Hello,

We rent robot arms to laboratories and automation teams, and many of them now ask for a hand to go with the arm. Please design a five-fingered robotic right hand with touch-sensing skin, plus a small bench stand for customers who work without an arm. We would take 500 sets a year, and can pay about 6,000 euros a set.

Renters are not gentle. Each digit must lift 3 kg at its tip as it curls. One fingertip must hold 8 kg without damage, and the four fingers 15 kg hooked over a handle. A grip must stay shut when the power goes. Expect up to four hard squeezes a minute, some of them held for minutes. The empty hand should close within a second, and a fingertip should return to within 0.5 mm. We want at least 900 touch points, spread over the fingertips, fingers, thumb and palm. Work is indoors and dry. Our workshop must be able to exchange a finger in half an hour with hand tools.

The hand may weigh 950 g without its stand, reach 240 mm from the wrist face to the middle fingertip, and be 105 mm wide across the palm. Everything must sit beyond the wrist face, because the arm has no room to spare.

The arm ends in a hollow spigot, 37.95 mm in diameter and 8 mm high with a 29 mm bore, and has four radial M3 threads at 90°, 4.7 mm above its shoulder. The arm's cover is 50 mm across there. Our benches have four holes for M4 screws, put in from below, on a 44 mm circle. The supply is 24 V within 10%, 4 A (96 W) at most. At the wrist we need RS485, CAN and Ethernet; on the stand, power and RS485 are enough.

Regards,
Rental fleet manager

**Design reasoning**

## What 8 kg on a fingertip asks

Three loads set the sizes:

- **Lifting:** 3 kg is 29.4 N at a moving fingertip.
- **Holding:** 8 kg is 78.5 N at a straight fingertip, standing still.
- **Hook grip:** 15 kg over four fingers is 37 N each, under half the holding case.

The holding case governs the structure. The lifting case and the one-second close govern the motors. The grip must survive a power cut, so holding cannot depend on current.

## Fitting the drives beyond the wrist face

The 240 mm length and 105 mm width must hold everything. A finger needs about 85 mm beyond its knuckle, which leaves the palm for the drives.

| Choice | Option | At the brief's limits | Verdict |
|---|---|---|---|
| Place of drive | Gearmotor in each knuckle | 4.3 N m is 17 times what a 15 mm reducer carries (0.25 N m) | No room for another stage |
| | Cables from the palm | 1.3 kN in each cable at 8 kg, round a 7 mm radius | Wears and stretches in rental use |
| | Screw drives in the palm, rigid links | Four cases, 16.6 mm each, take 66 mm of width | Chosen |
| Motors | One per joint, 12 | 12 gearmotors at 22 g are 264 g | Too heavy, no room |
| | Six, outer joints coupled | 132 g | Chosen |
| Screw | Ball screw and brake | Under half the current, but six brakes | Costs parts and length |
| | Trapezoidal screw | Locks itself; 36% efficient | Chosen |

The price aim settles the last row, and one actuator type for all six axes. Only screw, rod and rod end come in two lengths.

The four finger drives lie along the palm, 1.5 to 2.6 mm apart at their wrist ends. The thumb's swing drive lies across the heel, and its flexion drive rides in the thumb's first segment.

## One screw drive, six times

A brushless 15 mm motor runs at 750 rpm/V × 24 V = 18,000 rpm. A 15:1 planetary reducer and a Tr4 × 0.8 screw give 18,000/60/15 × 0.8 = 16 mm/s.

Force per ampere is 12.7 mN m × 15 × 0.81 × 2π/0.8 mm × 0.36 = 436 N. Rated current, 1.38 A, gives 600 N. At 1.6 A the reducer passes 0.25 N m, its intermittent limit.

The thread's lead angle is 4°. At a friction of 0.12 the friction angle on its sloping flanks is 7.1°, so the screw holds.

Two F6-12M thrust bearings take push and pull. A strain gauge in the rear cap reads force, and a strip beside the screw reads position.

## Force at each axis

- **Knuckles:** the rod's arm is 7.2 mm with the finger open, so 600 N gives 4.3 N m. With the coupled joint turning 1.22 times as fast, the tip's effective lever is 74 + 1.22 × 41 = 124 mm. That gives 35 N before pin friction. Closed, the arm is 6.7 mm, but the curled finger's lever is shorter.
- **Thumb flexion:** 6.2 N m over an effective 145 mm gives 43 N before friction.
- **Thumb swing:** 3.4 N m at 107 mm gives 32 N sideways.

Holding 8 kg puts 78.5 × 123.5/7.22 ≈ 1,340 N into a finger drive. Along the path:

- thrust bearing: 1,590 N static rating;
- hollow rod beside the rod end's thread: 1,340/8.5 mm² = 158 MPa, against about 250 MPa yield in drawn bronze;
- crank pin in its two lugs: 1,340/(2 × 3.8 × 3) = 59 MPa, against 7075's 480 MPa;
- 3 mm dowel from anchor to frame: 1,340/7.07 = 190 MPa in shear, against over 700 MPa in hardened steel;
- force cell's 1.5 mm diaphragm: its bending is still to be worked out, and it must be thickened if it would yield;
- knuckle bushes, which also take the link's 700 N: 2,040/(2 × 3 × 2.8) = 121 MPa, with nothing in hand on the 120 MPa or so usual for bronze standing still, so they must be made longer before release.

The dowels carry thrust so that the anchor screws need only hold down.

## Joints without slack

The joint pins are hardened steel, pressed into one side of each joint, and turn in plain bronze bushes in the other, which cost less room and money than ball bearings. A crossed link from knuckle bracket to distal heel couples each finger's middle joint. Torsion springs press the end joints open, and an extension spring pulls on the thumb's swing, so an unloaded digit's play lies on one side.

## Materials at 500 hands a year

| Pieces | Material | Process and what it asks |
|---|---|---|
| Frame, brackets, anchors, yoke, segments, actuator cases | aluminium 7075-T6 | milled; rounded pocket corners |
| Flange, stand tube and foot | aluminium 6061-T6 | turned, then cross-drilled |
| Lead screws | 42CrMo4 | turned; groove for thread run-out |
| Push rods, rod ends, bushes | phosphor bronze | turned, the rods' keys milled; nut tapped right through |
| Finger and thumb tip links | stainless 304 | laser cut; eyes drilled and reamed |
| Thumb base links | spring steel 301 | laser cut; R4 into the eyes |
| Shells, white backs, covers | PC-ABS | injection moulded; draft, even walls |
| Palm pad | NBR | pressed in a mould |
| Other pads, tip skins, lead clips | silicone | pressed in moulds |
| Torsion springs | spring steel | wound |
| Lamp window | clear PC | turned |
| Circuit boards | FR4 | reflow |

Die-cast alloys have about a third of 7075's yield strength, too little for the thin forks. Shells repeat often enough to repay moulds.

Gearmotors, bearings, pins, the swing's return spring, gauges, position strips, connectors and tactile films are bought.

## Skin and wiring

The palm film has 8 × 14 points, four proximal films 80 each, five tip films 105 each, and the thumb two more with 96 and 9: 1,062 in all. Separate wires for these could not cross a joint. Each film has its own readout chip, and a small board in each digit gathers them. Only four wires cross a finger joint; ten cross the thumb's root.

The main board lies under the back cover, with a socket for every finger's drive and skin. Fourteen wires join it to the wrist board. It shares out 3.7 A among the drives and keeps 0.25 A for the rest.

## Building and exchanging a finger

Actuators, fingers and thumb are built on the bench. Flange, wrist board, thumb, swing drive and fingers go onto the frame, then the main board and the shells.

To exchange a finger, the workshop takes off the back and the main board. Three screws from behind release the palm shell with its skin on. Four screws then free the finger with its actuator.

## Check against the brief

| Target | Verdict |
|---|---|
| 3 kg at each digit | To be tested for two digits at a time: rated current gives 35 N at a finger before friction and an estimated 29 N after, short of 29.4 N, so the controller gives a lifting finger 1.6 A: 29 × 1.6/1.38 ≈ 34 N, at a cost in motor heat and reducer life. Missed when all six drives press at once, as 500 N each gives 29 N before friction; the buyer must be asked whether two will do |
| 8 kg on one fingertip | To be tested with 8 kg on thumb and finger, once the knuckle bushes are longer and the force cell's bending is worked out. Sideways on the thumb, the swing drive's bearing would see 78.5 × 107/5.2 ≈ 1,620 N against 1,590 N at 10°, so the controller keeps the swing between 15° and 100°, where an arm of at least 5.7 mm leaves 78.5 × 107/5.7 ≈ 1,470 N; this costs some of the thumb's reach. At the index anchor's screws, a frame 3.6 mm thick is estimated at 470 MPa, about its yield strength, so it is 4.2 mm thick there: 470 × 3.6/4.2 ≈ 400 MPa, if the stress falls only with the thickness. The thumb's base links are estimated at 870 MPa, which asks for full-hard 301 (about 965 MPa yield); that temper has yet to be specified |
| 15 kg hook grip | To be tested, as it rests on the 8 kg hold: 37 N a finger if shared evenly, 74 N if only two carry, against 78.5 N |
| Grip without power | To be tested with grease and vibration: it locks at a friction of 0.12, but would creep below about 0.07. Missed for a person's caught fingers, which stay caught too: before release, it has to be worked out how a drive can be turned back from outside, by hand or from a battery, on the arm as well as on the stand; it may cost room |
| Four squeezes a minute | To be tested: 5% duty allows 0.75 s of rated current in each 15 s, or 0.75 × (1.38/1.6)² = 0.56 s of 1.6 A, after which the screw holds; a 3 kg lift through the whole curl takes longer, up to 2.0 s at rated current, as 24 − 1.38 × 10.7 leaves 9.2 V for speed. That allows one such lift every 40 s: the buyer must be asked whether this will do, or the motor must grow, and its motor heat is to be tested too |
| Close within 1 s | Met by calculation, running free: 12.1 mm/16 mm/s = 0.76 s, and 0.84 s at 21.6 V |
| Return within 0.5 mm | To be tested |
| 900 touch points | Met: 1,062 |
| Finger exchange in half an hour | To be tested |
| 950 g | To be tested: specified at 790 g, or 960 g with stand and plug |
| 240 mm long, 105 mm wide | Met: 211.5 and about 93 mm |
| Wrist and bench fits | Met: 38 mm bore on the 37.95 mm spigot, M3 screws 4.7 mm up, 50 mm collar; four M4 threads on 44 mm in the foot. No part of the hand lies behind the wrist face |
| 24 V, 4 A | To be tested: the drives' current limits and the rest add up to 3.95 A, with little to spare |
| RS485, CAN, Ethernet; RS485 on the stand | Met in the wiring as far as the wrist board; the lead into the arm isn't in the model yet, and the links are to be tested |
| Indoors, dry | Met; the joints are unsealed |
| 6,000 euros | Not costed, so quotes for 500 sets must settle it; common drives, plain bushes and self-locking screws serve it |

The model does not yet have the longer knuckle bushes, the lead into the arm or a means of freeing caught fingers without power.

Weak spots that stay open:

- With all six drives pressing at once, the supply allows only 500 N each, so the fingers press less.
- The drives slow markedly under load.
- The reducer runs at its limits of speed and torque and needs a life test. At 26.4 V it would see 19,800 rpm, so the drivers must cap the motor at 18,000 rpm.
- Unbolted, the stand tips at about 9.4 N × 40/235 = 1.6 N on a fingertip, so it must be screwed down before use.

design.py (build123d, millimetres) builds the pieces and their assembly, and ends with product, the parts list, where each made piece names the folder of its shop programs. Part 1 of 3:

FILE: design.py
"""Five-finger linkage hand with tactile skin (right hand), on its show stand.

Six linear servo actuators move twelve joints. Hand frame: origin in the middle of the flange face,
x toward the thumb, y toward the back of the hand, z toward the fingertips.
"""
import math
from functools import cache

from build123d import *


# ---------------------------------------------------------------- ranges and pose, in degrees from the open hand
FINGER_RANGE, THUMB_RANGE, SWING_RANGE = 82, 34, (15, 100)
CURL = {"index": 24, "middle": 13, "ring": 12, "little": 6}
THUMB_CURL, THUMB_SWING = 8, 76

# ---------------------------------------------------------------- pins, bushes and walls
PIVOT_D, PIN_D, SWING_PIN_D, PLAY, LEAD_IN = 3, 2.5, 4, 0.05, 0.3
PIN_OVER = 0.005  # the hardened pins are m6
PIVOT_SEAT, PIN_SEAT, SWING_PIN_SEAT = PIVOT_D - 0.006, PIN_D - 0.006, SWING_PIN_D - 0.009  # M6: 4 to 16 microns tight in the thin eyes, which they bear
RUN = 0.025  # eyes and bushes are D7, and greased: 0.02 of play on their pins
BUSH_D, SWING_BUSH_D, BUSH_PRESS, EAR_T = 4, 5.5, 0.02, 1.7  # r6 in H7, ball-sized in place; they stand proud, and take the side thrust
BUSHES = {"long": (PIVOT_D, BUSH_D, 2.8), "short": (PIVOT_D, BUSH_D, EAR_T + PLAY), "swing": (SWING_PIN_D, SWING_BUSH_D, 3.25)}  # bore, outside, length
EYE_T, LINK_T, SLOT, ROD_SLOT = 5, 4.8, 5.2, 5.8
LINK_SHANK = (-2.3, 1.1)  # set off to one side, to pass a spring or the actuator
SLEEVE, CLIP_W, CLIP_T, CLIP_BORE = (2.5, 3.5, 2.4), 3, 2, 1.3  # rubber round the leads; a sleeve's bore, outside and length
WALL, FILM_T, NUB_H = 1.5, 0.2, 0.35

# ---------------------------------------------------------------- stand and wrist
FOOT_D, FOOT_T, FOOT_THREAD, FOOT_PCD = 80, 5, 4, 44  # four M4 hold the foot down, from under the bench
TUBE_H, TUBE_LID, COLLAR_D, COLLAR_H = 30, 3, 50, 8
WRIST_BORE, RADIAL_Z = 38, 4.7
RADIAL_HOLE, RADIAL_CBORE, RADIAL_CBORE_H = 3.5, 6, 2.5
SPIGOT_D, SPIGOT_H, SPIGOT_BORE = WRIST_BORE - PLAY, 8, 29
QUARTERS = (0, 90, 180, 270)
SOCKET_Z, SOCKET_THREAD, SOCKET_PITCH, SOCKET_FACE_D, SOCKET_FACE_Y = -8.5, 9, 0.6, 12, 24
DECK_D, DECK_Z, DECK_TOP, DECK_HOLE = 44, 12.5, 16, 21
FRAME_SCREWS = [(x, y) for x in (-14, 14) for y in (-4.5, 4.5)]
WRIST_BOARD_D, WRIST_BOARD_PCD, BOARD_T, SMALL_BOARD_T = 37.4, 33, 1.6, 0.8

# ---------------------------------------------------------------- fingers: y and z from the knuckle axis
KNUCKLE_Y = -0.6
FINGERS = {"index": (32, 125.5, 2), "middle": (10.4, 126, 0), "ring": (-11.3, 125.5, -3), "little": (-32.7, 122.3, -6)}  # x, z, fan
TIP_LENGTH = {"long": 53, "medium": 52, "short": 44, "thumb": 33}
TIP_OF = {"index": "medium", "middle": "long", "ring": "medium", "little": "short", "thumb": "thumb"}
KNUCKLE, MID_JOINT = (0, 0), (-3.2, 32.5)
CRANK_PIN, GROUND_PIN, ANCHOR_PIN = (7.3, -5.6), (-6.3, -3.1), (8.2, -72)
HEEL_PIN = (3.4, -5.6)  # from the middle joint
CORE_W, FORK_W, PROXIMAL_W, HEAD_W, SEAT_W, HEAD_SINK = 11, 11.2, 15.2, 16.6, 12.8, 0.5
CRANK_LUG, LUG_FILLET = (4.6, -2.9), 1.6  # behind and below this corner the fork closes in on the rod's eye
HEAD_Z, CHANNEL_Y, RIM_Y, WEB_Z, SPINE = 28.5, -7.1, -8.25, (7.6, 30.1), ((10.3, -8.9), (8.2, 28.5))
PROXIMAL_SEAT = [(-12.1, -4), (-11.9, 17, 45), (-8.3, HEAD_Z)]
LEDGE_Y, LEDGE_Z = 5.4, (8, 26)  # the digit board's seat
LEAD_HOLE, CLIP_AT, BRIDGE_AT = (-3.7, 10.6), (2.2, 18.6), (7, 4.2)
PROXIMAL_ROWS = [(-9, 9, -12.4), (0, 9, -13.3), (8, 9, -13.7), (16, 9, -13.2), (23, 8.9, -11.7), (29, 8.7, -9.8)]  # z, half width, front
PAD_RIBS = [(-8, 6, 5)] + [(-7.7 + 0.55 * k, 9.4 + 3.35 * k, 11 - 0.6 * k) for k in range(6)]  # y, z, length
TANG_Y, TANG_END, TANG_SCREWS, TANG_DOWEL, DOWEL_L = (-3.9, 0.6), -36, (-21.5, -32.5), -27, 6
TANG_HOLE_D, TANG_HOLE_Z = 2.2, -11.4
ANCHOR_FOOT, ANCHOR_SCREWS, ANCHOR_DOWEL = (-2.4, 19.5), (9.5, 16), 0.5
ANCHOR_FLOOR = (-9.4, -5.8)  # the frame under an anchor, in the hand's y
TIP_HOOK = 21  # a fingertip leans forward by this, and its skin draws off its mould and goes on its core that way
TIP_SLOT_Z, LEG_SEAT_Z, GROOVE_W, GROOVE_Y = 6.2, 9.8, 3, 1.5
SPRING_R, SPRING_LEGS, ARBOR = 3.1, (4.9, 6.8), (3.2, 4.7, 7)  # the arbor's bore, outside and length
# Wire, whole turns, preload: 20 to 41 N mm on a finger, whose weight asks 14; 135 to 210 on the thumb, whose weight asks 110. 1240 MPa at most
TORSION = {"finger": (0.7, 9, 90), "thumb": (1.2, 6, 48)}
PAD_FILM, TIP_FILM = (10, 20), (8, 5)
DIGIT_BOARD, DIGIT_NOTCH = (12.4, 17), (2.7, 0.3, 5)  # the leads come up through a notch in each side

# ---------------------------------------------------------------- thumb: y from the swing axis, z from the flange face
SWING_AXIS = (27, -14.8)
THUMB_BASE, THUMB_MID, THUMB_END = (13, 41), (67, 66), (93, 71.5)
BASE_LINK, ROD_PIN = ((8.9, 45.8), (69.5, 58.6)), (74.7, 52.7)
TIP_LINK, LINK_SPACER = ((64.8, 70.9), (93, 65.2)), (2.7, 4.5, 2)
THUMB_TIP_LEAN, THUMB_CORE_W, BASE_LINK_T = -54, 12.6, 1.2
BASE_LINK_BLEND = 4  # the base links are pulled at every grip, so their shanks blend into their eyes
YOKE_W, YOKE_Z, HUB_R, BOSS_R, LUG_T, LUG_GAP = 12.7, (29.5, 46.7), 4.5, 2.9, 3, 0.3
SWING_CRANK, SWING_Z, SWING_ANCHOR = (-6.1, -5), 36.8, (-36, 13)
SWING_ANCHOR_SCREWS, SWING_DOWEL = (-34.6, -24.2), -29.4
# The swing's return spring pulls with 14 to 23 N, for 90 N mm or more against the thumb's weight of 65
RETURN_WIRE, RETURN_D, RETURN_HOOK, RETURN_POST, RETURN_Z, POST_NECK = 0.7, 4.6, 14, (-34, -10.9), 44.2, 1.5
BRACKET_X, BRACKET_Y, BRACKET_GROOVE_Y, BRACKET_SCREWS = (22, 29.6), (-3.6, 1.2), -1.6, (31.6, 43)
# Two dowels in the bracket's foot take the swing actuator's thrust and the thumb's moment into the frame; the screws only hold down
BRACKET_FOOT, BRACKET_DOWELS, BRACKET_CBORE, BRACKET_CBORE_H = (34.4, -2.2), [(31.8, z) for z in (31, 44.5)], 6, 1.5
CHEEK_X = (8.5, 10.2)
WEB_TOP, WEB_T, RECESS = ((25, 61), (58, 69.7)), 2.5, (6.5, 1.3)  # half width of the digit board's recess, and the web over it
COVER_SCREW = (45, 46)
FIRST_FILM_AT, MIDDLE_FILM_AT, WEB_HOLE = 5, 4, (3.4, 6)  # along their seats
MIDDLE_SEAT = ((74.5, 74.6), (87.5, 78.2))
THUMB_ROWS = [(7, 11.4, 36.6, 4), (12, 11.4, 33.2, 4), (20, 11.4, 31.4, 5.5), (32, 11.4, 33.2, 6.8), (51, 11.4, 37.5, 7.2), (70, 11.4, 44.4, 8),
              (80, 11, 49.4, 8), (90, 10.5, 55.8, 8), (102, 10.1, 64.6, 8)]  # y, half width, back, its radius
THUMB_PAD_ROWS = [(8, 11.4, 57.6), (25, 11.4, 62.7), (42, 11.4, 67.8), (58, 11.4, 71.4)]  # y, half width, top
MIDDLE_PAD_ROWS = [(71, 11.2, 75.3), (81, 10.9, 78.4), (91, 10.4, 80.8)]

# ---------------------------------------------------------------- actuator: z from the rear pin, the driver on +y
CASE_HALF, CASE_TOP = 8.3, 8.7
CASE_SIDE = [(7.4, -8.2, 1.6), (CASE_HALF, -1.5, 4), (CASE_HALF, 2, 3), (6.8, 4.7, 3.2), (6.8, CASE_TOP, 1.2)]
CASE_SECTION = CASE_SIDE + [(-x, y, r) for x, y, r in CASE_SIDE[::-1]]
CASE_SCREWS = [(s * x, y) for x, y in ((5.4, 7.2), (6.2, -6.5)) for s in (1, -1)]
EYE_R, EYE_FOOT, CELL_Z, DIAPHRAGM_D, DIAPHRAGM_T, GAUGE_D = 3, 4, (3.8, 6.3), 13, 1.5, 12.5
MOTOR_D, MOTOR_Z, LEAD_FLAT, REDUCER_END, REDUCER_PILOT, CASE_END = 15, (6.8, 20.3), (4.2, 10.6), 30.8, 7, 32.5
MOTOR_BORE, NOTCH_W = MOTOR_D + 0.1, 8.2  # the pilot centres the gearmotor, and adhesive fills the gap round it
RIB_Z, RIB_W, RIB_DEPTH = [14 + 2 * k for k in range(7)], 1, 0.3
THRUST = (6, 12, 4.5)
THRUST_Z, THRUST_END, THRUST_SHIM = 32, 41.9, 0.2  # one takes the push and one the pull; the shim is picked to leave them no play
FLANGE_END, BOSS_D, BOSS_END, NOSE_W, NOSE_TOP, NOSE_END = 34, 13.6, 43.3, 8.6, 4.75, 58.6
SCREW_D, SCREW_LEAD, SCREW_CORE, NUT_CORE = 4, 0.8, 3, 3.2  # trapezoidal thread Tr4 x 0.8, packed with MoS2 grease
SCREW_START, TONGUE, TONGUE_PLAY, RELIEF_Z = 32.2, (2, 1.6), 0.12, (38.9, 40.2)
ROD_D, NUT_TAIL, KEY_W, KEY_TOP, KEY_Z, TRAVEL = 5.6, 39.1, 4, 4.2, (42.1, 44.3), 12.8  # the key's slot stops the rod at both ends
EYE_Z, EYE_PIN = {"short": 62.4, "long": 66}, {"short": PIN_D, "long": PIVOT_D}
NUT_END, ROD_BORE, ROD_TOP = NUT_TAIL + 10, 4.1, {"short": 60.5, "long": 63.7}  # the nut is tapped right through; beyond it the screw runs free
STUD_D, STUD_PITCH, STUD_NECK, STUD_Z = 4.5, 0.5, (3.8, 1), {"short": 57.1, "long": 59.7}  # the rod end's M4.5 x 0.5
SCREW_TIP = {kind: z - 0.2 for kind, z in STUD_Z.items()}
STRIP_W, STRIP_T, STRIP_Z = 5.8, 0.6, (42.2, 57)
DRIVER_BOARD, DRIVER_Z = (13.4, 33), 27.3  # it leaves the leads' notch open: they come up behind it, onto pads on its top
LEAD_EXITS = {"gauge": (2.7, 5.4), "motor": (-0.2, 7.5), "Hall": (-2.7, 9)}  # x, z
# Motor: 750 rpm/V, 12.7 mNm/A and 10.7 ohm. With 81% in the reducer and 36% in the thread (friction 0.12), each ampere gives 436 N.
# Rated 1.38 A at 5% duty, 1 W in the mean; peak 1.6 A. The screw holds without current. A finger closes in 0.76 s, its tip turning at 225 degrees a second.
MOTOR_RPM, REDUCTION, RATED_FORCE, PEAK_FORCE = 18000, 15, 600, 690
ROD_SPEED = MOTOR_RPM / 60 / REDUCTION * SCREW_LEAD
# At full duty a driver draws the motor's own current, so its feed is sized for the peak. It measures that feed, and keeps to the share that it is given
PEAK_AMPS, SHARE_AMPS, FILM_OHMS = 1.6, 0.6, 200

# ---------------------------------------------------------------- palm frame and main board
PLATE_Y, FRAME_BACK, RAIL_X, RAIL_BACK, COLUMN_BACK = (-7.5, -2.5), 9.5, (38.9, 41.5), 3, 8.2
LEG_Z = 9.65  # the shells' floors are screwed up against these two legs
FRAME_OUTLINE = [(-29.1, LEG_Z), (-22.6, LEG_Z), (-22.6, DECK_TOP, 0), (-9, DECK_TOP), (-9, 25, 3.2), (9, 25, 3.2), (9, DECK_TOP), (22.6, DECK_TOP, 0),
                 (22.6, LEG_Z), (29.1, LEG_Z), (29.1, 15, 4), (38.4, 31, 6), (41.5, 49, 6), (41.5, 109, 3), (-17, 109, 10), (-23, 107.4, 10), (-41.5, 104.5, 3),
                 (-41.5, 51.5, 6), (-38, 31, 6), (-29.1, 15, 4)]
CROSSBAR_TOP, COLUMN_TOP = 28.2, 47.5
# The keel carries the fingers' moment past the swing actuator and down to the wrist. Its steps: face and upper end
KEEL_X, KEEL_FOOT, KEEL_FLOOR = (-31, 12, 27.5), 21.5, -12
KEEL = [(-16.8, 48), (-14.5, 51), (-12.2, 60), (-10.8, 69), (-9.4, 80)]
ROOT_CORNER = (33.4, 51)  # of the plate, above the thumb's root
INDEX_PAD = [(24, ROOT_CORNER[1]), (32.3, ROOT_CORNER[1]), (32.3, 59.5), (ROOT_CORNER[0], 62.5), (ROOT_CORNER[0], KEEL[-1][1], 2), (24, KEEL[-1][1])]  # under its anchor
INDEX_SEAT = (-10, 75)  # the pad is thicker at the anchor's screws: face and upper end
PLATE_SINK, WELL_R = 5.7, 3.1
SPRING_WAY_D, SPRING_WAY_Y = 6, -10.7
THUMB_WIRE_HOLE, PALM_WIRE_HOLE, WIRE_HOLE_D, WIRE_SLOT, GROMMET = (19.8, 55), (0, 98), 5.7, 3.6, (3.2, 6)
MAIN_Y, UPPER_POSTS, LOWER_POSTS = 19.5, [(-20, 92), (20, 92)], [(-19.5, 23), (19.5, 23)]
MAIN_OUTLINE = [(-23, 20.5, 2), (-15, 17, 2), (15, 17, 2), (23, 20.5, 2), (23, 29, 2), (4.5, 29, 2), (4.5, 56, 1), (33, 56, 1), (33, 103, 2), (-33, 103, 2), (-33, 56, 1),
                (-4.5, 56, 1), (-4.5, 29, 2), (-23, 29, 2)]

# ---------------------------------------------------------------- shells
SEAM = [(0, -20), (0, 8), (-2.7, 50), (-2.7, 150)]  # y, z
HUMP_SEAM = [(45, 17), (18.6, 37, 14), (15.3, 49.5, 6), (15.3, 150)]
DECK_Y = HUMP_SEAM[-1][0]
# z, left, right, front at the left corner, in the middle and at the right corner, corner radius
PALM_ROWS = [(7, -29.8, 29.8, -13.5, -28.6, -13.5, 15), (10, -31, 31, -15, -29.6, -15, 16), (15, -33.3, 33.3, -18, -28.4, -17.5, 16),
             (24, -38, 38.6, -21, -25.6, -19.5, 15), (32, -41.4, 41.8, -22, -23.6, -19.5, 15), (42, -42.8, 43.6, -20.3, -21.5, -18, 14),
             (56, -44.2, 44.5, -15.5, -16.7, -15.3, 10.5), (70, -45, 44.8, -12.3, -13.3, -12.3, 8), (90, -45.1, 45, -10.7, -11.5, -10.7, 6.6),
             (114, -45.1, 45, -10.2, -10.9, -10.2, 6.4)]
# z, left, right, lean of the sides, back, its fall toward the corners, their radii, half width and height of the raised strip
BACK_ROWS = [(7, -29.8, 29.8, 1, 23.6, 10, 13, 14, 11, 2.2), (10, -31, 31, 1, 24.6, 9.5, 13, 15, 12.5, 2.6), (15, -33.3, 33.3, 1, 25, 8, 12, 18, 15, 2.8),
             (24, -38, 38.6, 1, 25.4, 7, 11, 19, 17.5, 2.4), (32, -41.4, 41.8, 1, 25.8, 4, 7, 15, 20, 1), (42, -42.8, 43.6, 3, 26, 2, 7, 8, 21, 0.8),
             (56, -44.2, 44.5, 4.2, 26, 1, 7, 7, 21, 0.8), (70, -45, 44.8, 4.8, 26, 1, 7, 7, 21, 0.8), (90, -45.1, 45, 4.8, 26, 1, 7, 7, 21, 0.8),
             (126, -45.1, 45, 4.8, 26, 1, 7, 7, 21, 0.8)]
# z, half width of the crown, height at the side, at the crease and in the middle
HUMP_ROWS = [(27, 19.5, 24, 27.4, 28.8), (35, 21.5, 25, 28.7, 30.4), (55, 26, 26, 31, 33.8), (80, 30, 26.5, 32.3, 35.8), (120, 32.5, 26.5, 32.6, 36.4)]
HUMP_PLAN = [(-39.5, 28.5, 15), (39.5, 28.5, 15), (41.3, 62, 200), (41.3, 113.6, 6), (0, 115, 900), (-41.3, 113.6, 9), (-41.3, 62, 200)]
# A bevel runs round the cover's wrist end: its outline at one height, and its lean
HUMP_BEVEL, BEVEL_Y, BEVEL_LEAN = [(-35, 36, 22), (0, 29, 85), (35, 36, 22), (52, 160), (-52, 160)], 27.3, 58
HUMP_LEAN = 10  # the white cover overhangs toward the fingers; it draws from its mould that way, and its screws lean with it
HUMP_SCREWS = [(-36.6, 52), (36.6, 52), (-37.4, 101.5), (37.4, 101.5)]
PALM_TOP = [(60, 112.3), (-21.5, 112.3), (-22.5, 109.7), (-60, 105.8)]
THUMB_WINDOW, HEEL_SEAM = [(13.5, 29.4, 1.2), (39.5, 29.4, 1.2), (39.5, 55.5, 3), (13.5, 55.5, 3)], 30.8
PAD_OUTLINE = [(-60, 30.5), (4, 31.5, 7), (8.5, 71, 20), (60, 69.5), (60, 108.6), (0, 110, 200), (-60, 105)]
SENSED_AREA = [(-35, 38.5, 6), (-3, 38.5, 6), (8, 73.5, 12), (40, 73.5, 2), (40, 102.5, 2), (-40, 102.5, 2), (-40, 60, 30)]
NUB_PITCH = (3.5, 3.05)
PAD_PEGS, PEG_D, PEG_HEAD = [(-26, 35), (-6, 35), (4.4, 55), (-33, 104.4), (0, 106), (34, 105.6)], 2.4, 3.3
SIDE_SCREWS, SIDE_SCREW_Y, SIDE_SINK = [(-43.8, 53.5), (44.2, 53.5), (-44.9, 83.3), (44.8, 83.3)], 0.6, 5.1  # x, z
BACK_FLOOR_SCREWS, HEEL_SCREWS = ([(x, y) for x in (-27.2, 27.2)] for y in (2.4, -3.5))
# The palm shell is screwed from behind, past the main board's edges, and comes off with its film and pad on
PALM_SCREWS, PALM_REST = [(-20.7, -3.9, 105.4), (21, -3.9, 105.4), (-16.3, -10.8, 53.3)], (3, KEEL[0][0], 37)
INSERT = (2, 3, 4)  # thread, outside and length
LAMP_Z, LAMP_D, BEZEL_D, LAMP_SEAT_Y = 21.4, 8, 11, 27.2


# ================================================================ plane geometry
def turned(point, about, degrees):
    c, s, a, b = math.cos(math.radians(degrees)), math.sin(math.radians(degrees)), point[0] - about[0], point[1] - about[1]
    return about[0] + a * c - b * s, about[1] + a * s + b * c


def heading(a, b):
    return math.degrees(math.atan2(b[1] - a[1], b[0] - a[0]))


def step(point, degrees, length):
    return turned((point[0] + length, point[1]), point, degrees)


def follower_angle(ground, moved, pivot, pin):
    """How far a lever (pivot, pin) turns when the far end of its link goes from ground to moved."""
    link, arm, gap = math.dist(ground, pin), math.dist(pivot, pin), math.dist(pivot, moved)
    opening = math.degrees(math.acos((arm ** 2 + gap ** 2 - link ** 2) / (2 * arm * gap)))
    return (heading(pivot, moved) + opening - heading(pivot, pin) + 180) % 360 - 180


def corners(points):
    """Each corner of an outline, anticlockwise: place, radius, the heading into it and the turn that it makes."""
    if sum(a[0] * b[1] - b[0] * a[1] for a, b in zip(points, [*points[1:], points[0]])) < 0:
        points = points[::-1]
    for a, p, b in zip([points[-1], *points[:-1]], points, [*points[1:], points[0]]):
        yield p[:2], (p[2] if len(p) > 2 else 0), heading(a, p), (heading(p, b) - heading(a, p) + 180) % 360 - 180


def inset(points, by):
    """The outline moved inward."""
    return [(*step(p, way + turn / 2 + 90, by / math.cos(math.radians(turn / 2))), r and max(r - math.copysign(1, turn) * by, 0.3))
            for p, r, way, turn in corners(points)]


def joined(runs, plane):
    """A sketch from corners (one point) and arcs (three points), with straight lines between them."""
    runs, edges = [[plane.from_local_coords(p) for p in run] for run in runs], []
    for run, after in zip(runs, [*runs[1:], runs[0]]):
        if len(run) == 3:
            edges.append(Edge.make_three_point_arc(*run))
        if (run[-1] - after[0]).length > 1e-6:
            edges.append(Edge.make_line(run[-1], after[0]))
    return Face(Wire(edges))


def sketch(points, plane=Plane.XY):
    """A polygon; a third number rounds that corner."""
    runs = []
    for p, r, way, turn in corners(points):
        half = math.radians(abs(turn) / 2)
        crown = step(p, way + turn / 2 + math.copysign(90, turn), r / math.cos(half) - r)
        runs.append([step(p, way, -r * math.tan(half)), crown, step(p, way + turn, r * math.tan(half))] if r else [p])
    return joined(runs, plane)


def belt(circles, plane=Plane.XY):
    """The outline of a belt led anticlockwise round circles (a, b, radius); a negative radius is a hollow."""
    circles = [(*c, 0)[:3] for c in circles]
    ways = [heading(a, b) - math.degrees(math.asin((b[2] - a[2]) / math.dist(a[:2], b[:2]))) for a, b in zip(circles, [*circles[1:], circles[0]])]
    runs = []
    for (a, b, r), arrives, leaves in zip(circles, [ways[-1], *ways[:-1]], ways):
        wrap = (leaves - arrives) % 360 - (360 if r < 0 else 0)
        runs.append([step((a, b), arrives + wrap * k / 2 - 90, r) for k in range(3)] if r else [(a, b)])
    return joined(runs, plane)


def oblong(a0, a1, b0, b1, r=0):
    return [(a0, b0, r), (a1, b0, r), (a1, b1, r), (a0, b1, r)]


def side(x=0):
    """Sketch plane in y and z; it extrudes toward +x."""
    return Plane.YZ.offset(x)


def front(y=0):
    """Sketch plane in x and z; it extrudes toward -y."""
    return Plane.XZ.offset(-y)


def level(z=0):
    return Plane.XY.offset(z)


# ================================================================ features
X, Y, Z = Vector(1, 0, 0), Vector(0, 1, 0), Vector(0, 0, 1)
CUT, KEEP = Mode.SUBTRACT, Mode.INTERSECT


def rod(d, start, way, length, end_d=None):
    plane = Plane(Vector(start), z_dir=way)
    return Solid.make_cylinder(d / 2, length, plane) if end_d is None else Solid.make_cone(d / 2, end_d / 2, length, plane)


def drill(d, start, way, depth, sink=0):
    """A hole in the part being built; sink is the diameter of a 90 degree countersink."""
    add(rod(d, start, way, depth), mode=CUT)
    if sink:
        add(rod(sink, start, way, (sink - d) / 2, d), mode=CUT)


def cross_holes(d, *points, width=0, lead_in=LEAD_IN):
    """Holes along x, chamfered at both faces of a piece of that width."""
    for point in points:
        drill(d, (-20, *point), X, 40)
        for way in (X, -X) if width else ():
            drill(d, Vector(0, *point) + way * width / 2, -way, 1, sink=d + 2 * lead_in)


def spin(profile):
    """Revolves an outline of radii and heights about z."""
    revolve(sketch(profile, Plane.XZ), Axis.Z)


def slab(points, half=70):
    """A side outline, drawn out to both sides."""
    return Solid.extrude(sketch(points, side(-half)), X * 2 * half)


def drafted(points, y0, y1, degrees=1, lean=0):
    """A front outline at y0 that narrows toward y1, and may lean upward."""
    rise = (y1 - y0) * math.tan(math.radians(lean))
    far = [(x, z + rise, r) for x, z, r in inset(points, abs(y1 - y0) * math.tan(math.radians(degrees)))]
    return Solid.make_loft([sketch(inset(points, 0), front(y0)).outer_wire(), sketch(far, front(y1)).outer_wire()], ruled=True)


def even(rows, count):
    """Rows at even steps, on curves that pass through the given ones and never overshoot them."""
    spans = [math.hypot(b[0] - a[0], max(abs(v - u) for u, v in zip(a[1:], b[1:]))) for a, b in zip(rows, rows[1:])]
    rates = [[(v - u) / h for u, v in zip(a, b)] for a, b, h in zip(rows, rows[1:], spans)]
    slopes = [rates[0], *([2 * p * q / (p + q) if p * q > 0 else 0 for p, q in zip(a, b)] for a, b in zip(rates, rates[1:])), rates[-1]]
    for i in range(count):
        s, k = i * sum(spans) / (count - 1), 0
        while k < len(spans) - 1 and s > spans[k]:
            s, k = s - spans[k], k + 1
        t, h = s / spans[k], spans[k]
        yield [(1 + 2 * t) * (1 - t) ** 2 * a + t * (1 - t) ** 2 * h * p + t * t * (3 - 2 * t) * b + t * t * (t - 1) * h * q
               for a, b, p, q in zip(rows[k], rows[k + 1], slopes[k], slopes[k + 1])]


def lofted(section, rows, count=16):
    """A smooth solid through the section of each row."""
    return Solid.make_loft([section(*row).outer_wire() for row in even(rows, count)])


def nubs(body, starts, way, radius=1.0):
    """Grip nubs, where lines from the starts meet the body."""
    balls = []
    for start in starts:
        point, normal = min(body.find_intersection_points(Axis(start, way)), key=lambda hit: (hit[0] - Vector(start)).length)
        centre = point - normal * (radius - NUB_H)
        balls.append(Solid.make_sphere(radius, Plane(centre, x_dir=-normal, z_dir=normal.cross(X))))
    return balls


def staggered(first, rows, pitch=2.0):
    """Rows of three and two nubs in turn: across, along."""
    return [(x, first + pitch * k) for k in range(rows) for x in ((-2, 2) if k % 2 else (-4, 0, 4))]


def on_seat(a, b, along=0):
    """The place on the side outline's edge from a to b: y along the edge, z to its left."""
    return Pos(0, *step(a, heading(a, b), along)) * Rot(heading(a, b), 0, 0)


# ================================================================ stand and wrist
def outward(degrees):
    return Vector(*step((0, 0), degrees, 1))


def collar_holes(z):
    for way in map(outward, QUARTERS):
        drill(RADIAL_HOLE, way * COLLAR_D / 2 + Z * z, -way, 8)
        drill(RADIAL_CBORE, way * COLLAR_D / 2 + Z * z, -way, RADIAL_CBORE_H)


def spigot_threads():
    for way in map(outward, QUARTERS):
        drill(3, way * WRIST_BORE / 2 + Z * RADIAL_Z, -way, 6)


SPIGOT = [(SPIGOT_D / 2, 0), (SPIGOT_D / 2, SPIGOT_H - 0.5), (SPIGOT_D / 2 - 0.5, SPIGOT_H), (SPIGOT_BORE / 2, SPIGOT_H)]


def mouth(z):
    """The end of a collar that goes over a spigot."""
    return [(WRIST_BORE / 2, z + 0.6), (WRIST_BORE / 2 + 0.6, z), (COLLAR_D / 2 - 0.3, z), (COLLAR_D / 2, z + 0.3)]


FOOT_SCREWS = [step((0, 0), a + 45, FOOT_PCD / 2) for a in QUARTERS]


def make_stand_foot():
    with BuildPart() as foot:
        spin([(SPIGOT_BORE / 2, -FOOT_T), (FOOT_D / 2, -FOOT_T), (FOOT_D / 2, -1), (FOOT_D / 2 - 1, 0), *SPIGOT])
        spigot_threads()
        for at in FOOT_SCREWS:
            drill(FOOT_THREAD, (*at, -FOOT_T), Z, FOOT_T)
    return foot.part


def make_stand_tube():
    with BuildPart() as tube:
        spin([*mouth(-TUBE_H), (COLLAR_D / 2, -LEAD_IN), (COLLAR_D / 2 - LEAD_IN, 0), *SPIGOT, (SPIGOT_BORE / 2, -TUBE_LID), (WRIST_BORE / 2, -TUBE_LID)])
        spigot_threads()
        collar_holes(RADIAL_Z - TUBE_H)
        drill(SOCKET_THREAD, (0, COLLAR_D / 2, SOCKET_Z), -Y, 9)  # M9 x 0.6, for a size 0B push-pull socket
        drill(SOCKET_FACE_D, (0, SOCKET_FACE_Y, SOCKET_Z), Y, 2)
    return tube.part


WRIST_BOARD_SCREWS = [step((0, 0), a, WRIST_BOARD_PCD / 2) for a in QUARTERS]


def make_wrist_flange():
    with BuildPart() as flange:
        spin([*mouth(0), (COLLAR_D / 2, COLLAR_H), (DECK_D / 2, COLLAR_H), (DECK_D / 2, DECK_TOP - 1.5), (DECK_D / 2 - 1.5, DECK_TOP),
              (DECK_HOLE / 2, DECK_TOP), (DECK_HOLE / 2, DECK_Z), (WRIST_BORE / 2, DECK_Z)])
        collar_holes(RADIAL_Z)
        for at in FRAME_SCREWS:
            drill(3.2, (*at, DECK_Z), Z, 4, sink=6.9)
        for at in WRIST_BOARD_SCREWS:
            drill(1.6, (*at, DECK_Z), Z, 4)
    return flange.part


# ================================================================ palm frame
def in_palm(finger, x, z):
    """Where a point of a finger's own front view lies in the palm's."""
    x0, z0, fan = FINGERS[finger]
    return turned((x0 + x, z0 + z), (x0, z0), -fan)


POCKET_Y = KNUCKLE_Y + TANG_Y[0]
PLATE_SCREWS = [in_palm(f, 0, z) for f in FINGERS for z in TANG_SCREWS] + [(x, SWING_Z) for x in SWING_ANCHOR_SCREWS]
PLATE_DOWELS = [in_palm(f, 0, TANG_DOWEL) for f in FINGERS] + [(SWING_DOWEL, SWING_Z)]
KEEL_SCREWS = [in_palm(f, 0, ANCHOR_PIN[1] + z) for f in FINGERS for z in ANCHOR_SCREWS]
KEEL_SEATS = [INDEX_SEAT[0] if f == "index" else ANCHOR_FLOOR[0] for f in FINGERS for _ in ANCHOR_SCREWS]
KEEL_DOWELS = [in_palm(f, 0, ANCHOR_PIN[1] + ANCHOR_DOWEL) for f in FINGERS]
BRACKET_MID = sum(BRACKET_X) / 2


def make_palm_frame():
    half = CORE_W / 2 + PLAY
    with BuildPart() as frame:
        extrude(sketch(FRAME_OUTLINE, front(FRAME_BACK)), FRAME_BACK - PLATE_Y[0])
        for y, top in KEEL:
            (x0, x1, x2), z2 = KEEL_X, ROOT_CORNER[1]
            right = [(x1, z2, 2.2), (x2, z2), (x2, top, 2)] if top > z2 else [(x1, top, 2)]
            keel = [(x0, KEEL_FOOT, 4), (-9, KEEL_FOOT), *FRAME_OUTLINE[4:6], (9, KEEL_FOOT), (x1, KEEL_FOOT), *right, (x0, top, 2)]
            extrude(sketch(keel, front(PLATE_Y[0])), PLATE_Y[0] - y)
        extrude(sketch(INDEX_PAD, front(PLATE_Y[0])), PLATE_Y[0] - ANCHOR_FLOOR[0])
        seat = [*INDEX_PAD[:4], (ROOT_CORNER[0], INDEX_SEAT[1], 2), (24, INDEX_SEAT[1])]
        extrude(sketch(seat, front(PLATE_Y[0])), PLATE_Y[0] - INDEX_SEAT[0])
        # From the back: the thumb's column, the side rails, and the bay of the five actuators
        extrude(sketch(oblong(-50, 50, CROSSBAR_TOP, 120), front(20)), 20 - COLUMN_BACK, mode=CUT)
        extrude(sketch(oblong(-50, 50, COLUMN_TOP, 120), front(20)), 20 - RAIL_BACK, mode=CUT)
        bay = [(-50, CROSSBAR_TOP), (BRACKET_X[0], CROSSBAR_TOP, 3.2), (BRACKET_X[0], COLUMN_TOP), (RAIL_X[0], COLUMN_TOP, 2.2), (RAIL_X[0], 89), (50, 89),
               (50, 120), (-50, 120), (-50, 89), (-RAIL_X[0], 89), (-RAIL_X[0], 49), (-50, 49)]
        extrude(sketch(bay, front(20)), 20 - PLATE_Y[1], mode=CUT)
        for finger in FINGERS:  # pockets that locate each knuckle bracket and anchor
            for floor, z0, z1 in ((POCKET_Y, TANG_END, 0), (ANCHOR_FLOOR[1], *(ANCHOR_PIN[1] + z for z in ANCHOR_FOOT))):
                pocket = [(*in_palm(finger, x, z), r) for x, z, r in oblong(-half, half, z0 - 2.2, z1 + 2.2, 2.2)]
                extrude(sketch(pocket, front(PLATE_Y[1])), PLATE_Y[1] - floor, mode=CUT)
        extrude(sketch(oblong(-50, -10, SWING_Z - half, SWING_Z + half), front(PLATE_Y[1])), PLATE_Y[1] - POCKET_Y, mode=CUT)
        extrude(sketch(oblong(-19, BRACKET_X[0], CROSSBAR_TOP, 45.4, 3.2), front(0)), -KEEL_FLOOR, mode=CUT)  # the swing actuator lies here
        r = SPRING_WAY_D / 2  # and its return spring here
        extrude(sketch(oblong(-23, 18, RETURN_Z - r, RETURN_Z + r, 2.6), front(0)), r - SPRING_WAY_Y, mode=CUT)
        drill(SPRING_WAY_D - 0.2, (KEEL_X[0], SPRING_WAY_Y, RETURN_Z), X, 12)
        drill(PIVOT_SEAT, (RETURN_POST[0], PLATE_Y[0], RETURN_Z), Y, 6)
        # From the front: room for the shell's round corners and for the thumb's root, and the seat of its bracket
        for x0, x1 in ((-50, -38), (38, 50)):
            extrude(sketch(oblong(x0, x1, 20, 120), front(-4.8)), 5, mode=CUT)
        root = [(12, 25.6, 2.2), (30, 25.6), (30, 12), (50, 12), (50, 73), (ROOT_CORNER[0], 73, 2.2), ROOT_CORNER, (12, ROOT_CORNER[1], 2.2)]
        extrude(sketch(root, front(PLATE_Y[1] + 0.3)), 8, mode=CUT)
        extrude(sketch(oblong(16, BRACKET_FOOT[0] + 0.8, 25.6, 51, 2.1), front(BRACKET_Y[1])), 9, mode=CUT)
        for x, z in PLATE_SCREWS:
            drill(2.7, (x, PLATE_Y[0], z), Y, 4, sink=PLATE_SINK)
        for (x, z), y in zip(KEEL_SCREWS, KEEL_SEATS):
            drill(3.2, (x, y, z), Y, 5, sink=PLATE_SINK)
        for x, z in PLATE_DOWELS + KEEL_DOWELS:
            drill(PIVOT_D + RUN, (x, POCKET_Y, z), -Y, 13)
        for a, b, y in zip(KEEL_SCREWS[0::2], KEEL_SCREWS[1::2], KEEL_SEATS[0::2]):  # wells in the keel
            extrude(belt([(*a, WELL_R), (*b, WELL_R)], front(y)), 12, mode=CUT)
        extrude(belt([(x, SWING_Z, WELL_R) for x in SWING_ANCHOR_SCREWS], front(PLATE_Y[0])), 12, mode=CUT)
        for z in BRACKET_SCREWS:
            drill(3.2, (BRACKET_MID, COLUMN_BACK, z), -Y, 8)
            drill(BRACKET_CBORE, (BRACKET_MID, COLUMN_BACK, z), -Y, BRACKET_CBORE_H)
        for x, z in BRACKET_DOWELS:
            drill(PIVOT_D + RUN, (x, BRACKET_Y[1], z), Y, COLUMN_BACK - BRACKET_Y[1], sink=PIVOT_D + RUN + 2 * LEAD_IN)
        for x, z in UPPER_POSTS:
            drill(2.5, (x, PLATE_Y[1], z), -Y, 6)
        for x, z in LOWER_POSTS:
            drill(2.5, (x, FRAME_BACK, z), -Y, 6)
        for (x, y, z), run in zip(PALM_SCREWS, (6, 6, 0.5)):  # seats of the palm shell's bosses
            extrude(belt([(x, z, WELL_R), (x, z + run, WELL_R)], front(y)), 12, mode=CUT)
            drill(2.2, (x, y, z), Y, 9)
        for (x, z), out in ((THUMB_WIRE_HOLE, -6), (PALM_WIRE_HOLE, 13)):  # keyholes: a cable comes out sideways, with its plug on
            drill(WIRE_HOLE_D, (x, PLATE_Y[0], z), Y, 6)
            extrude(sketch(oblong(x - WIRE_SLOT / 2, x + WIRE_SLOT / 2, z, z + out), front(0)), 10, mode=CUT)
            extrude(belt([(x, z, 3.6), (x, z + out, 3.6)], front(PLATE_Y[0])), 10, mode=CUT)
        for x, z in SIDE_SCREWS:
            drill(2, (math.copysign(RAIL_X[1], x), SIDE_SCREW_Y, z), X * -x, 3.5)
        for at in FRAME_SCREWS:
            drill(3, (*at, DECK_TOP), Z, 6)
        for at in BACK_FLOOR_SCREWS + HEEL_SCREWS:
            drill(2, (*at, LEG_Z), Z, 4)
    return frame.part


def make_knuckle_bracket():
    y0, y1 = TANG_Y
    with BuildPart() as bracket:
        extrude(belt([(y0, TANG_END), (y1 - 1.2, TANG_END), (y1, TANG_SCREWS[0] - 2), (y1 + 3.2, -6.2, -3.2), (*KNUCKLE, 3.8), (*GROUND_PIN, 2.6),
                      (y0 - 4, -11, -4)], side()), CORE_W / 2, both=True)
        extrude(sketch(oblong(-12, 8, -7.5, 8), side()), SLOT / 2, both=True, mode=CUT)
        cross_holes(BUSH_D, KNUCKLE, width=CORE_W)
        cross_holes(PIN_SEAT, GROUND_PIN, width=CORE_W)
        drill(TANG_HOLE_D, (0, y1, TANG_HOLE_Z), -Y, 6)
        for z in TANG_SCREWS:
            drill(2.5, (0, y0, z), Y, 5)
        drill(PIVOT_SEAT, (0, y0, TANG_DOWEL), Y, 5)
    return bracket.part


ANCHOR_SOLE = ANCHOR_FLOOR[1] - KNUCKLE_Y - ANCHOR_PIN[0]


def make_actuator_anchor():
    """Carries a finger actuator's rear pin, which is its origin"""
    z0, z1 = ANCHOR_FOOT
    with BuildPart() as anchor:
        extrude(belt([(ANCHOR_SOLE, z0), (0, 0, EYE_R), (-7.3, 4.6, -1.5), (-8.8, z1), (ANCHOR_SOLE, z1)], side()), CORE_W / 2, both=True)
        extrude(sketch(oblong(-3.5, 5, -5, 5), side()), SLOT / 2, both=True, mode=CUT)
        cross_holes(PIVOT_SEAT, (0, 0), width=CORE_W)
        for z in ANCHOR_SCREWS:
            drill(3, (0, ANCHOR_SOLE, z), Y, 5)
        drill(PIVOT_SEAT, (0, ANCHOR_SOLE, ANCHOR_DOWEL), Y, 11)
    return anchor.part


def make_swing_anchor():
    """Carries the swing actuator's rear pin"""
    x, y = SWING_ANCHOR
    with BuildPart() as anchor:
        extrude(belt([(-39, 6), (-39, POCKET_Y), (-21.5, POCKET_Y), (-21.5, -1.4), (-33.9, 4.8, -1.6), (x, y, EYE_R)], level(SWING_Z)), CORE_W / 2, both=True)
        extrude(sketch(oblong(x - 5, x + 5, y - 4.2, y + 5), level(SWING_Z)), SLOT / 2, both=True, mode=CUT)
        drill(PIVOT_SEAT, (x, y, SWING_Z + CORE_W / 2), -Z, CORE_W, sink=PIVOT_SEAT + 2 * LEAD_IN)
        for at in SWING_ANCHOR_SCREWS:
            drill(2.5, (at, POCKET_Y, SWING_Z), Y, 5.5)
        drill(PIVOT_SEAT, (SWING_DOWEL, POCKET_Y, SWING_Z), Y, 9)
    return anchor.part


# ================================================================ finger segments and links
PROXIMAL_SIDE = [(-10.4, -3.6, 2.5), (-2, -7.2, 8), (*SPINE[0], 2.8), SPINE[1], (-6.8, HEAD_Z), (-10.3, 17, 45)]
SEAT_SIDE = [*PROXIMAL_SEAT, (0, HEAD_Z), (0, -4)]


def make_proximal_segment():
    with BuildPart() as segment:
        # The head, which shows above the pad
        extrude(belt([(-9.6, HEAD_Z), (8.8, HEAD_Z), (7.6, 29.3, 0.6), (*MID_JOINT, 3.8), (-9, WEB_Z[1])], side()), HEAD_W / 2, both=True)
        plan = [(-HEAD_W / 2, -9.7, 3.5), (HEAD_W / 2, -9.7, 3.5), (HEAD_W / 2, 12), (-HEAD_W / 2, 12)]
        extrude(sketch(plan, level(HEAD_Z)), 10, mode=KEEP)
        extrude(sketch(PROXIMAL_SIDE, side()), PROXIMAL_W / 2, both=True)
        extrude(sketch([(-12, WEB_Z[0]), *PROXIMAL_SEAT[1:], (0, HEAD_Z), (0, WEB_Z[0])], side()), SEAT_W / 2, both=True)
        # The channel between the two forks, the slot between the crank pin's lugs, and the ledges for the digit board
        channel = [(-15, 0), (12, 0), (12, 40), (-15, 40), (-15, WEB_Z[1]), (CHANNEL_Y, WEB_Z[1]), (CHANNEL_Y, WEB_Z[0]), (-15, WEB_Z[0])]
        extrude(sketch(channel, side()), FORK_W / 2, both=True, mode=CUT)
        extrude(sketch(oblong(-FORK_W / 2, FORK_W / 2, -15, CRANK_LUG[0], LUG_FILLET), level(-12)), 13, mode=CUT)
        extrude(sketch(oblong(-FORK_W / 2, FORK_W / 2, CRANK_LUG[1], 5, LUG_FILLET), front(12)), 12, mode=CUT)
        extrude(sketch(oblong(0, 12, -12, 1), side()), ROD_SLOT / 2, both=True, mode=CUT)
        leg_seat = MID_JOINT[1] - SPRING_R - TORSION["finger"][0] / 2  # a pocket behind the head's rim, for the spring's leg and the tip's lead
        extrude(sketch(oblong(-4.7, 4.7, RIM_Y, 0, 1.1), level(leg_seat)), 3, mode=CUT)
        ledge = DIGIT_BOARD[0] / 2 + 0.2
        extrude(sketch(oblong(-ledge, ledge, *LEDGE_Z, 1.6), front(12)), 12 - LEDGE_Y, mode=CUT)
        cross_holes(PIVOT_SEAT, KNUCKLE, CRANK_PIN, width=PROXIMAL_W)
        cross_holes(PIVOT_SEAT, MID_JOINT, width=HEAD_W, lead_in=HEAD_SINK)
        drill(SLEEVE[1], (LEAD_HOLE[0], CHANNEL_Y, LEAD_HOLE[1]), -Y, 8)
    return segment.part


def tip_seats(size):
    """A distal core's side outline: foot and head of the pad's seat, the far edge of the end seat, the back from top to heel."""
    top = TIP_LENGTH[size]
    if size == "thumb":
        return [(-5.8, 6.5), (-3.9, top - 5), (4.6, top - 5), (6.9, 14), (8.2, 0.5)]
    return [(-1.6, top - 25.5), (-8.2, top - 4.3), (-2.6, top - 4.3), (5.9, top - 22.5), (9.4, 1.5)]


def core_width(size):
    return THUMB_CORE_W if size == "thumb" else CORE_W


THUMB_HEEL_PIN = turned((TIP_LINK[1][0] - THUMB_END[0], TIP_LINK[1][1] - THUMB_END[1]), (0, 0), -THUMB_TIP_LEAN)


def make_distal_segment(size):
    foot, head, end, nape, heel = tip_seats(size)
    pin = THUMB_HEEL_PIN if size == "thumb" else HEEL_PIN
    throat = [] if size == "thumb" else [(-3.2, 7.7), (-3.2, 6.5), (-2.5, 4.8, -1.6)]
    with BuildPart() as segment:
        extrude(belt([(0, 0, 3.3), (*pin, 2.5), heel, nape, end, head, foot, *throat], side()), core_width(size) / 2, both=True)
        half = core_width(size) / 2 - EAR_T
        extrude(sketch(oblong(-10, 15, -12, TIP_SLOT_Z), side()), half, both=True, mode=CUT)
        for x, z in ((half, LEG_SEAT_Z), (GROOVE_W / 2, foot[1] + 6)):  # for the spring's leg and for the films' lead
            extrude(sketch(oblong(-x, x, 0, z, 1.3), front(GROOVE_Y)), 12, mode=CUT)
        cross_holes(BUSH_D, (0, 0), width=core_width(size))
        cross_holes(PIN_SEAT, pin, width=core_width(size))
    return segment.part


def spring_coil(kind, bend):
    """Pitch and wrap: the whole turns, and on until the leg lies on the edge of its seat in the distal segment."""
    wire, turns, _ = TORSION[kind]
    edge = (GROOVE_Y, TIP_SLOT_Z)
    return round(wire + 0.01, 2), turns * 360 + heading((0, 0), edge) + math.degrees(math.asin((SPRING_R + wire / 2) / math.hypot(*edge))) + bend


def spring_path(kind, bend):
    pitch, wrap = spring_coil(kind, bend)
    coil = Edge.make_helix(pitch, pitch * wrap / 360, SPRING_R).rotate(Axis.Z, -90)
    return [Edge.make_line(coil @ 0 - X * SPRING_LEGS[0], coil @ 0), coil, Edge.make_line(coil @ 1, coil @ 1 + outward(wrap) * SPRING_LEGS[1])]


def make_spring(kind, bend):
    """On the last joint's pin: it presses the digit open, and so takes up the play of every link, eye and thread"""
    path = spring_path(kind, bend)
    with BuildPart() as spring:
        with BuildSketch(Plane(path[0] @ 0, z_dir=X)):
            Circle(TORSION[kind][0] / 2)
        sweep(path=Wire(path))
    return spring.part


def bush_profile(kind):
    bore, outside, length = BUSHES[kind]
    r = (outside + BUSH_PRESS) / 2
    return [(r - 0.1, length), (r, length - LEAD_IN), (r, 0), ((bore + RUN) / 2, 0), ((bore + RUN) / 2, length)]


def make_bush(kind):
    with BuildPart() as bush:
        spin(bush_profile(kind))
    return bush.part


def make_link(length, thickness, eye, hole, blend):
    with BuildPart() as link:
        with BuildSketch() as outline:
            with Locations((0, 0), (length, 0)):
                Circle(eye)
            add(sketch(oblong(0, length, *LINK_SHANK)))
            if blend:
                fillet(outline.vertices().filter_by_position(Axis.X, 0, length), blend)
        extrude(amount=thickness)
        for x in (0, length):
            drill(hole, (x, 0, 0), Z, thickness)
    return link.part


HEEL_OPEN = (MID_JOINT[0] + HEEL_PIN[0], MID_JOINT[1] + HEEL_PIN[1])
LINKS = {"finger": (math.dist(GROUND_PIN, HEEL_OPEN), LINK_T, 2.5, PIN_D + RUN, 0), "base": (math.dist(*BASE_LINK), BASE_LINK_T, 3.2, BUSH_D, BASE_LINK_BLEND),
         "tip": (math.dist(*TIP_LINK), LINK_T, 2.5, PIN_D + RUN, 0)}  # length, thickness, the eyes' radius, hole and blend


# ================================================================ thumb
LUG_Z = (YOKE_Z[0] - LUG_GAP - LUG_T, YOKE_Z[1] + LUG_GAP + LUG_T)

def make_thumb_bracket():
    (x0, x1), (y0, y1), (toe, instep) = BRACKET_X, BRACKET_Y, BRACKET_FOOT
    with BuildPart() as bracket:
        outline = [(toe, y1), (x0, y1), (x0, -10), (*SWING_AXIS, 4.2), (x1 + 2.2, -10, -2.2), (x1 + 2.2, instep - 2.2, -2.2), BRACKET_FOOT]
        extrude(belt(outline, level(LUG_Z[0])), LUG_Z[1] - LUG_Z[0])
        extrude(sketch(oblong(15, 40, LUG_Z[0] + LUG_T, LUG_Z[1] - LUG_T), front(y0)), 20, mode=CUT)
        extrude(sketch(oblong(15, 40, SWING_Z - ROD_SLOT / 2, SWING_Z + ROD_SLOT / 2), front(BRACKET_GROOVE_Y)), 5, mode=CUT)  # for the swing actuator's rod
        for z, way in zip(LUG_Z, (Z, -Z)):
            drill(SWING_BUSH_D, (*SWING_AXIS, z), way, LUG_T, sink=SWING_BUSH_D + 2 * LEAD_IN)
        for z in BRACKET_SCREWS:
            drill(3, (BRACKET_MID, y1, z), -Y, y1 - y0)
        for x, z in BRACKET_DOWELS:
            drill(PIVOT_SEAT, (x, y1, z), -Y, y1 - y0, sink=PIVOT_SEAT + 2 * LEAD_IN)
    return bracket.part


BOSS_HALF, HOOK_SLOT = CHEEK_X[0] - 2 * PLAY, 2.2


def make_thumb_yoke():
    z0, z1 = YOKE_Z
    half = YOKE_W / 2
    with BuildPart() as yoke:
        extrude(belt([(0, 0, HUB_R), (half, 4), (half, 18), (-half, 18), (-half - 4.2, 2, -4.2), (*SWING_CRANK, 2.7)], level(z0)), z1 - z0 + 3)
        extrude(belt([(-10, z0), (6.4, z0), (8.7, 35, -2.2), (*THUMB_BASE, 3.5), (*BASE_LINK[0], 2.8), (5.2, z1), (-10, z1)], side()), 12, both=True, mode=KEEP)
        add(rod(2 * BOSS_R, (-BOSS_HALF, *THUMB_BASE), X, 2 * BOSS_HALF))
        extrude(sketch(oblong(5.8, 20, 25, 50), side()), SLOT / 2, both=True, mode=CUT)  # for the flexion actuator's eye
        for z, height in ((SWING_Z, ROD_SLOT), (RETURN_Z, HOOK_SLOT)):  # the swing actuator's rod and the return spring's hook sweep here
            extrude(sketch(oblong(-12, 12, -12, -1.2), level(z)), height / 2, both=True, mode=CUT)
        drill(SWING_PIN_SEAT, (0, 0, z1), -Z, 20, sink=SWING_PIN_SEAT + 2 * LEAD_IN)
        drill(PIN_SEAT, (*SWING_CRANK, z0), Z, 20, sink=PIN_SEAT + 2 * LEAD_IN)
        cross_holes(PIVOT_SEAT, THUMB_BASE, width=2 * BOSS_HALF)
        cross_holes(PIVOT_SEAT, BASE_LINK[0], width=YOKE_W)
    return yoke.part


def make_return_spring(length):
    """From its post to the crank pin, with a short loop and a long one at right angles"""
    wire, r = RETURN_WIRE / 2, (RETURN_D - RETURN_WIRE) / 2
    near, far = r - wire - POST_NECK / 2, length - r + wire + PIN_D / 2
    z0, z1 = near + r + 2 * wire, length - RETURN_HOOK
    with BuildPart() as spring:
        spin([(0, z0), (r + wire, z0), (r + wire, z1), (0, z1), (0, z1 - wire), (r - wire, z1 - wire), (r - wire, z0 + wire), (0, z0 + wire)])
        drill(2 * wire, (r / 2, 0, z0), Z, z1 - z0)
        for centre, axis, start, end in ((near, Y, near + r, z0), (far, X, z1, far - r)):
            add(Solid.make_torus(r, wire, Plane((0, 0, centre), x_dir=axis.cross(Z), z_dir=axis)))
            add(rod(RETURN_WIRE - 0.1, (0, 0, start), Z, end - start))
    return spring.part


WEB_SLOPE = heading(*WEB_TOP)


def under_web(along, below):
    return step(step(WEB_TOP[0], WEB_SLOPE, along), WEB_SLOPE - 90, below)


WEB_L, WEB_HALF, WEB_STEP = math.dist(*WEB_TOP), 9, 1.3


def make_thumb_first_segment():
    with BuildPart() as segment:
        cheek = [(*THUMB_BASE, 3.2), (*COVER_SCREW, 2), (*THUMB_MID, 3.6), (*TIP_LINK[0], 2.5), under_web(WEB_L, WEB_STEP), under_web(0, WEB_STEP),
                 (*turned(BASE_LINK[0], THUMB_BASE, -THUMB_RANGE), -2.5)]
        extrude(belt(cheek, side()), CHEEK_X[1], both=True)
        extrude(sketch([under_web(0, 0), under_web(0, 2), under_web(WEB_L, 2), under_web(WEB_L, 0)], side()), WEB_HALF, both=True)
        channel = [under_web(-30, WEB_T), under_web(-30, 40), under_web(60, 40), under_web(60, -10), under_web(WEB_L, -10), under_web(WEB_L, WEB_T)]
        extrude(sketch(channel, side()), CHEEK_X[0], both=True, mode=CUT)
        recess = [under_web(along, below) for along, below, _ in oblong(-3, WEB_L + 3, RECESS[1], WEB_T + 1)]
        extrude(sketch(recess, side()), RECESS[0], both=True, mode=CUT)
        cross_holes(BUSH_D, THUMB_BASE, THUMB_MID, width=2 * CHEEK_X[1])
        cross_holes(PIN_SEAT, TIP_LINK[0], width=2 * CHEEK_X[1])
        cross_holes(1.6, COVER_SCREW)
        drill(SLEEVE[1], (WEB_HOLE[0], *under_web(WEB_HOLE[1], 0)), (0, *step((0, 0), WEB_SLOPE - 90, 1)), WEB_T)
    return segment.part


MIDDLE_HALF, NOSE_ROOM = CHEEK_X[0] - 0.1, NOSE_W / 2 + 0.4
MIDDLE_LEAD = Vector(2.8, *step(MIDDLE_SEAT[0], heading(*MIDDLE_SEAT), MIDDLE_FILM_AT + 2))


def make_thumb_middle_segment():
    with BuildPart() as segment:
        outline = [(*THUMB_MID, 3.1), (*BASE_LINK[1], 3.2), (*ROD_PIN, 3), (84, 57.5), (*THUMB_END, 3.5), MIDDLE_SEAT[1], MIDDLE_SEAT[0], (68.3, 71.5, -2.2)]
        extrude(belt(outline, side()), MIDDLE_HALF, both=True)
        for x in (-MIDDLE_HALF, YOKE_W / 2):  # the base links lie in these steps
            extrude(sketch([(55, 45), (95, 45), (95, 65), (74, 62.5), (55, 62.5)], side(x)), MIDDLE_HALF - YOKE_W / 2, mode=CUT)
        extrude(sketch(oblong(55, 71.5, 40, 85), side()), NOSE_ROOM, both=True, mode=CUT)  # for the actuator's nose
        extrude(sketch(oblong(55, 78.8, 40, 66), side()), ROD_SLOT / 2, both=True, mode=CUT)  # for its rod
        extrude(sketch(oblong(-NOSE_ROOM, NOSE_ROOM, 62.8, 72.8, 2.2), front(100)), 40, mode=CUT)  # for the tip link and the leads
        leg_seat = THUMB_END[0] - SPRING_R - TORSION["thumb"][0] / 2
        extrude(sketch(oblong(leg_seat, 105, 50, 85), side()), THUMB_CORE_W / 2 + 0.1, both=True, mode=CUT)
        extrude(sketch(oblong(leg_seat - 2.2, 105, 70, 85), side()), 2.3, both=True, mode=CUT)  # the tip's lead passes the spring here
        drill(SLEEVE[1], MIDDLE_LEAD + Z, -Z, 6)
        cross_holes(PIVOT_SEAT, THUMB_MID, THUMB_END, width=2 * MIDDLE_HALF)
        cross_holes(PIVOT_SEAT, BASE_LINK[1], width=YOKE_W)
        cross_holes(PIN_SEAT, ROD_PIN, width=YOKE_W)
    return segment.part


# ================================================================ linear servo actuator
def make_force_cell():
    """The rear cap: the eye's narrow foot stands on a diaphragm, whose gauge reads tension round the foot and compression at the rim."""
    z0, z1 = CELL_Z
    with BuildPart() as cell:
        extrude(sketch(CASE_SECTION, level(z0)), z1 - z0)
        extrude(belt([(0, 0, EYE_R), (EYE_FOOT / 2, z0), (-EYE_FOOT / 2, z0)], side()), EYE_T / 2, both=True)
        add(rod(MOTOR_BORE - PLAY, (0, 0, z1), Z, MOTOR_Z[0] - z1))
        extrude(sketch(oblong(-NOTCH_W / 2, NOTCH_W / 2, 0, 10), level(z1)), 2, mode=CUT)
        drill(DIAPHRAGM_D, (0, 0, z0 + DIAPHRAGM_T), Z, 4)
        cross_holes(PIVOT_D + RUN, (0, 0))
        for at in CASE_SCREWS:
            drill(1.6, (*at, z0), Z, z1 - z0)
    return cell.part


def make_motor_housing():
    z0 = CELL_Z[1]
    with BuildPart() as housing:
        extrude(sketch(CASE_SECTION, level(z0)), CASE_END - z0)
        extrude(sketch(oblong(-NOTCH_W / 2, NOTCH_W / 2, 0, 12), level(z0)), LEAD_FLAT[1] - z0, mode=CUT)  # leads of motor and gauge
        for z in RIB_Z:  # cooling ribs
            for x in (-CASE_HALF, CASE_HALF - RIB_DEPTH):
                extrude(sketch(oblong(-10, 12, z, z + RIB_W), side(x)), RIB_DEPTH, mode=CUT)
        drill(MOTOR_BORE, (0, 0, z0), Z, REDUCER_END - z0, sink=MOTOR_BORE + LEAD_IN)
        drill(REDUCER_PILOT, (0, 0, z0), Z, 30)
        drill(THRUST[1], (0, 0, THRUST_Z), Z, 1)
        for at in CASE_SCREWS:
            drill(1.7, (*at, z0), Z, 30)
    return housing.part


KEY_HALF, KEY_STOP = (KEY_W + PLAY) / 2, KEY_Z[1] + TRAVEL
SLOT_CORNERS = [(s * (KEY_HALF - 0.3), NOSE_TOP, KEY_STOP - 0.3) for s in (1, -1)]
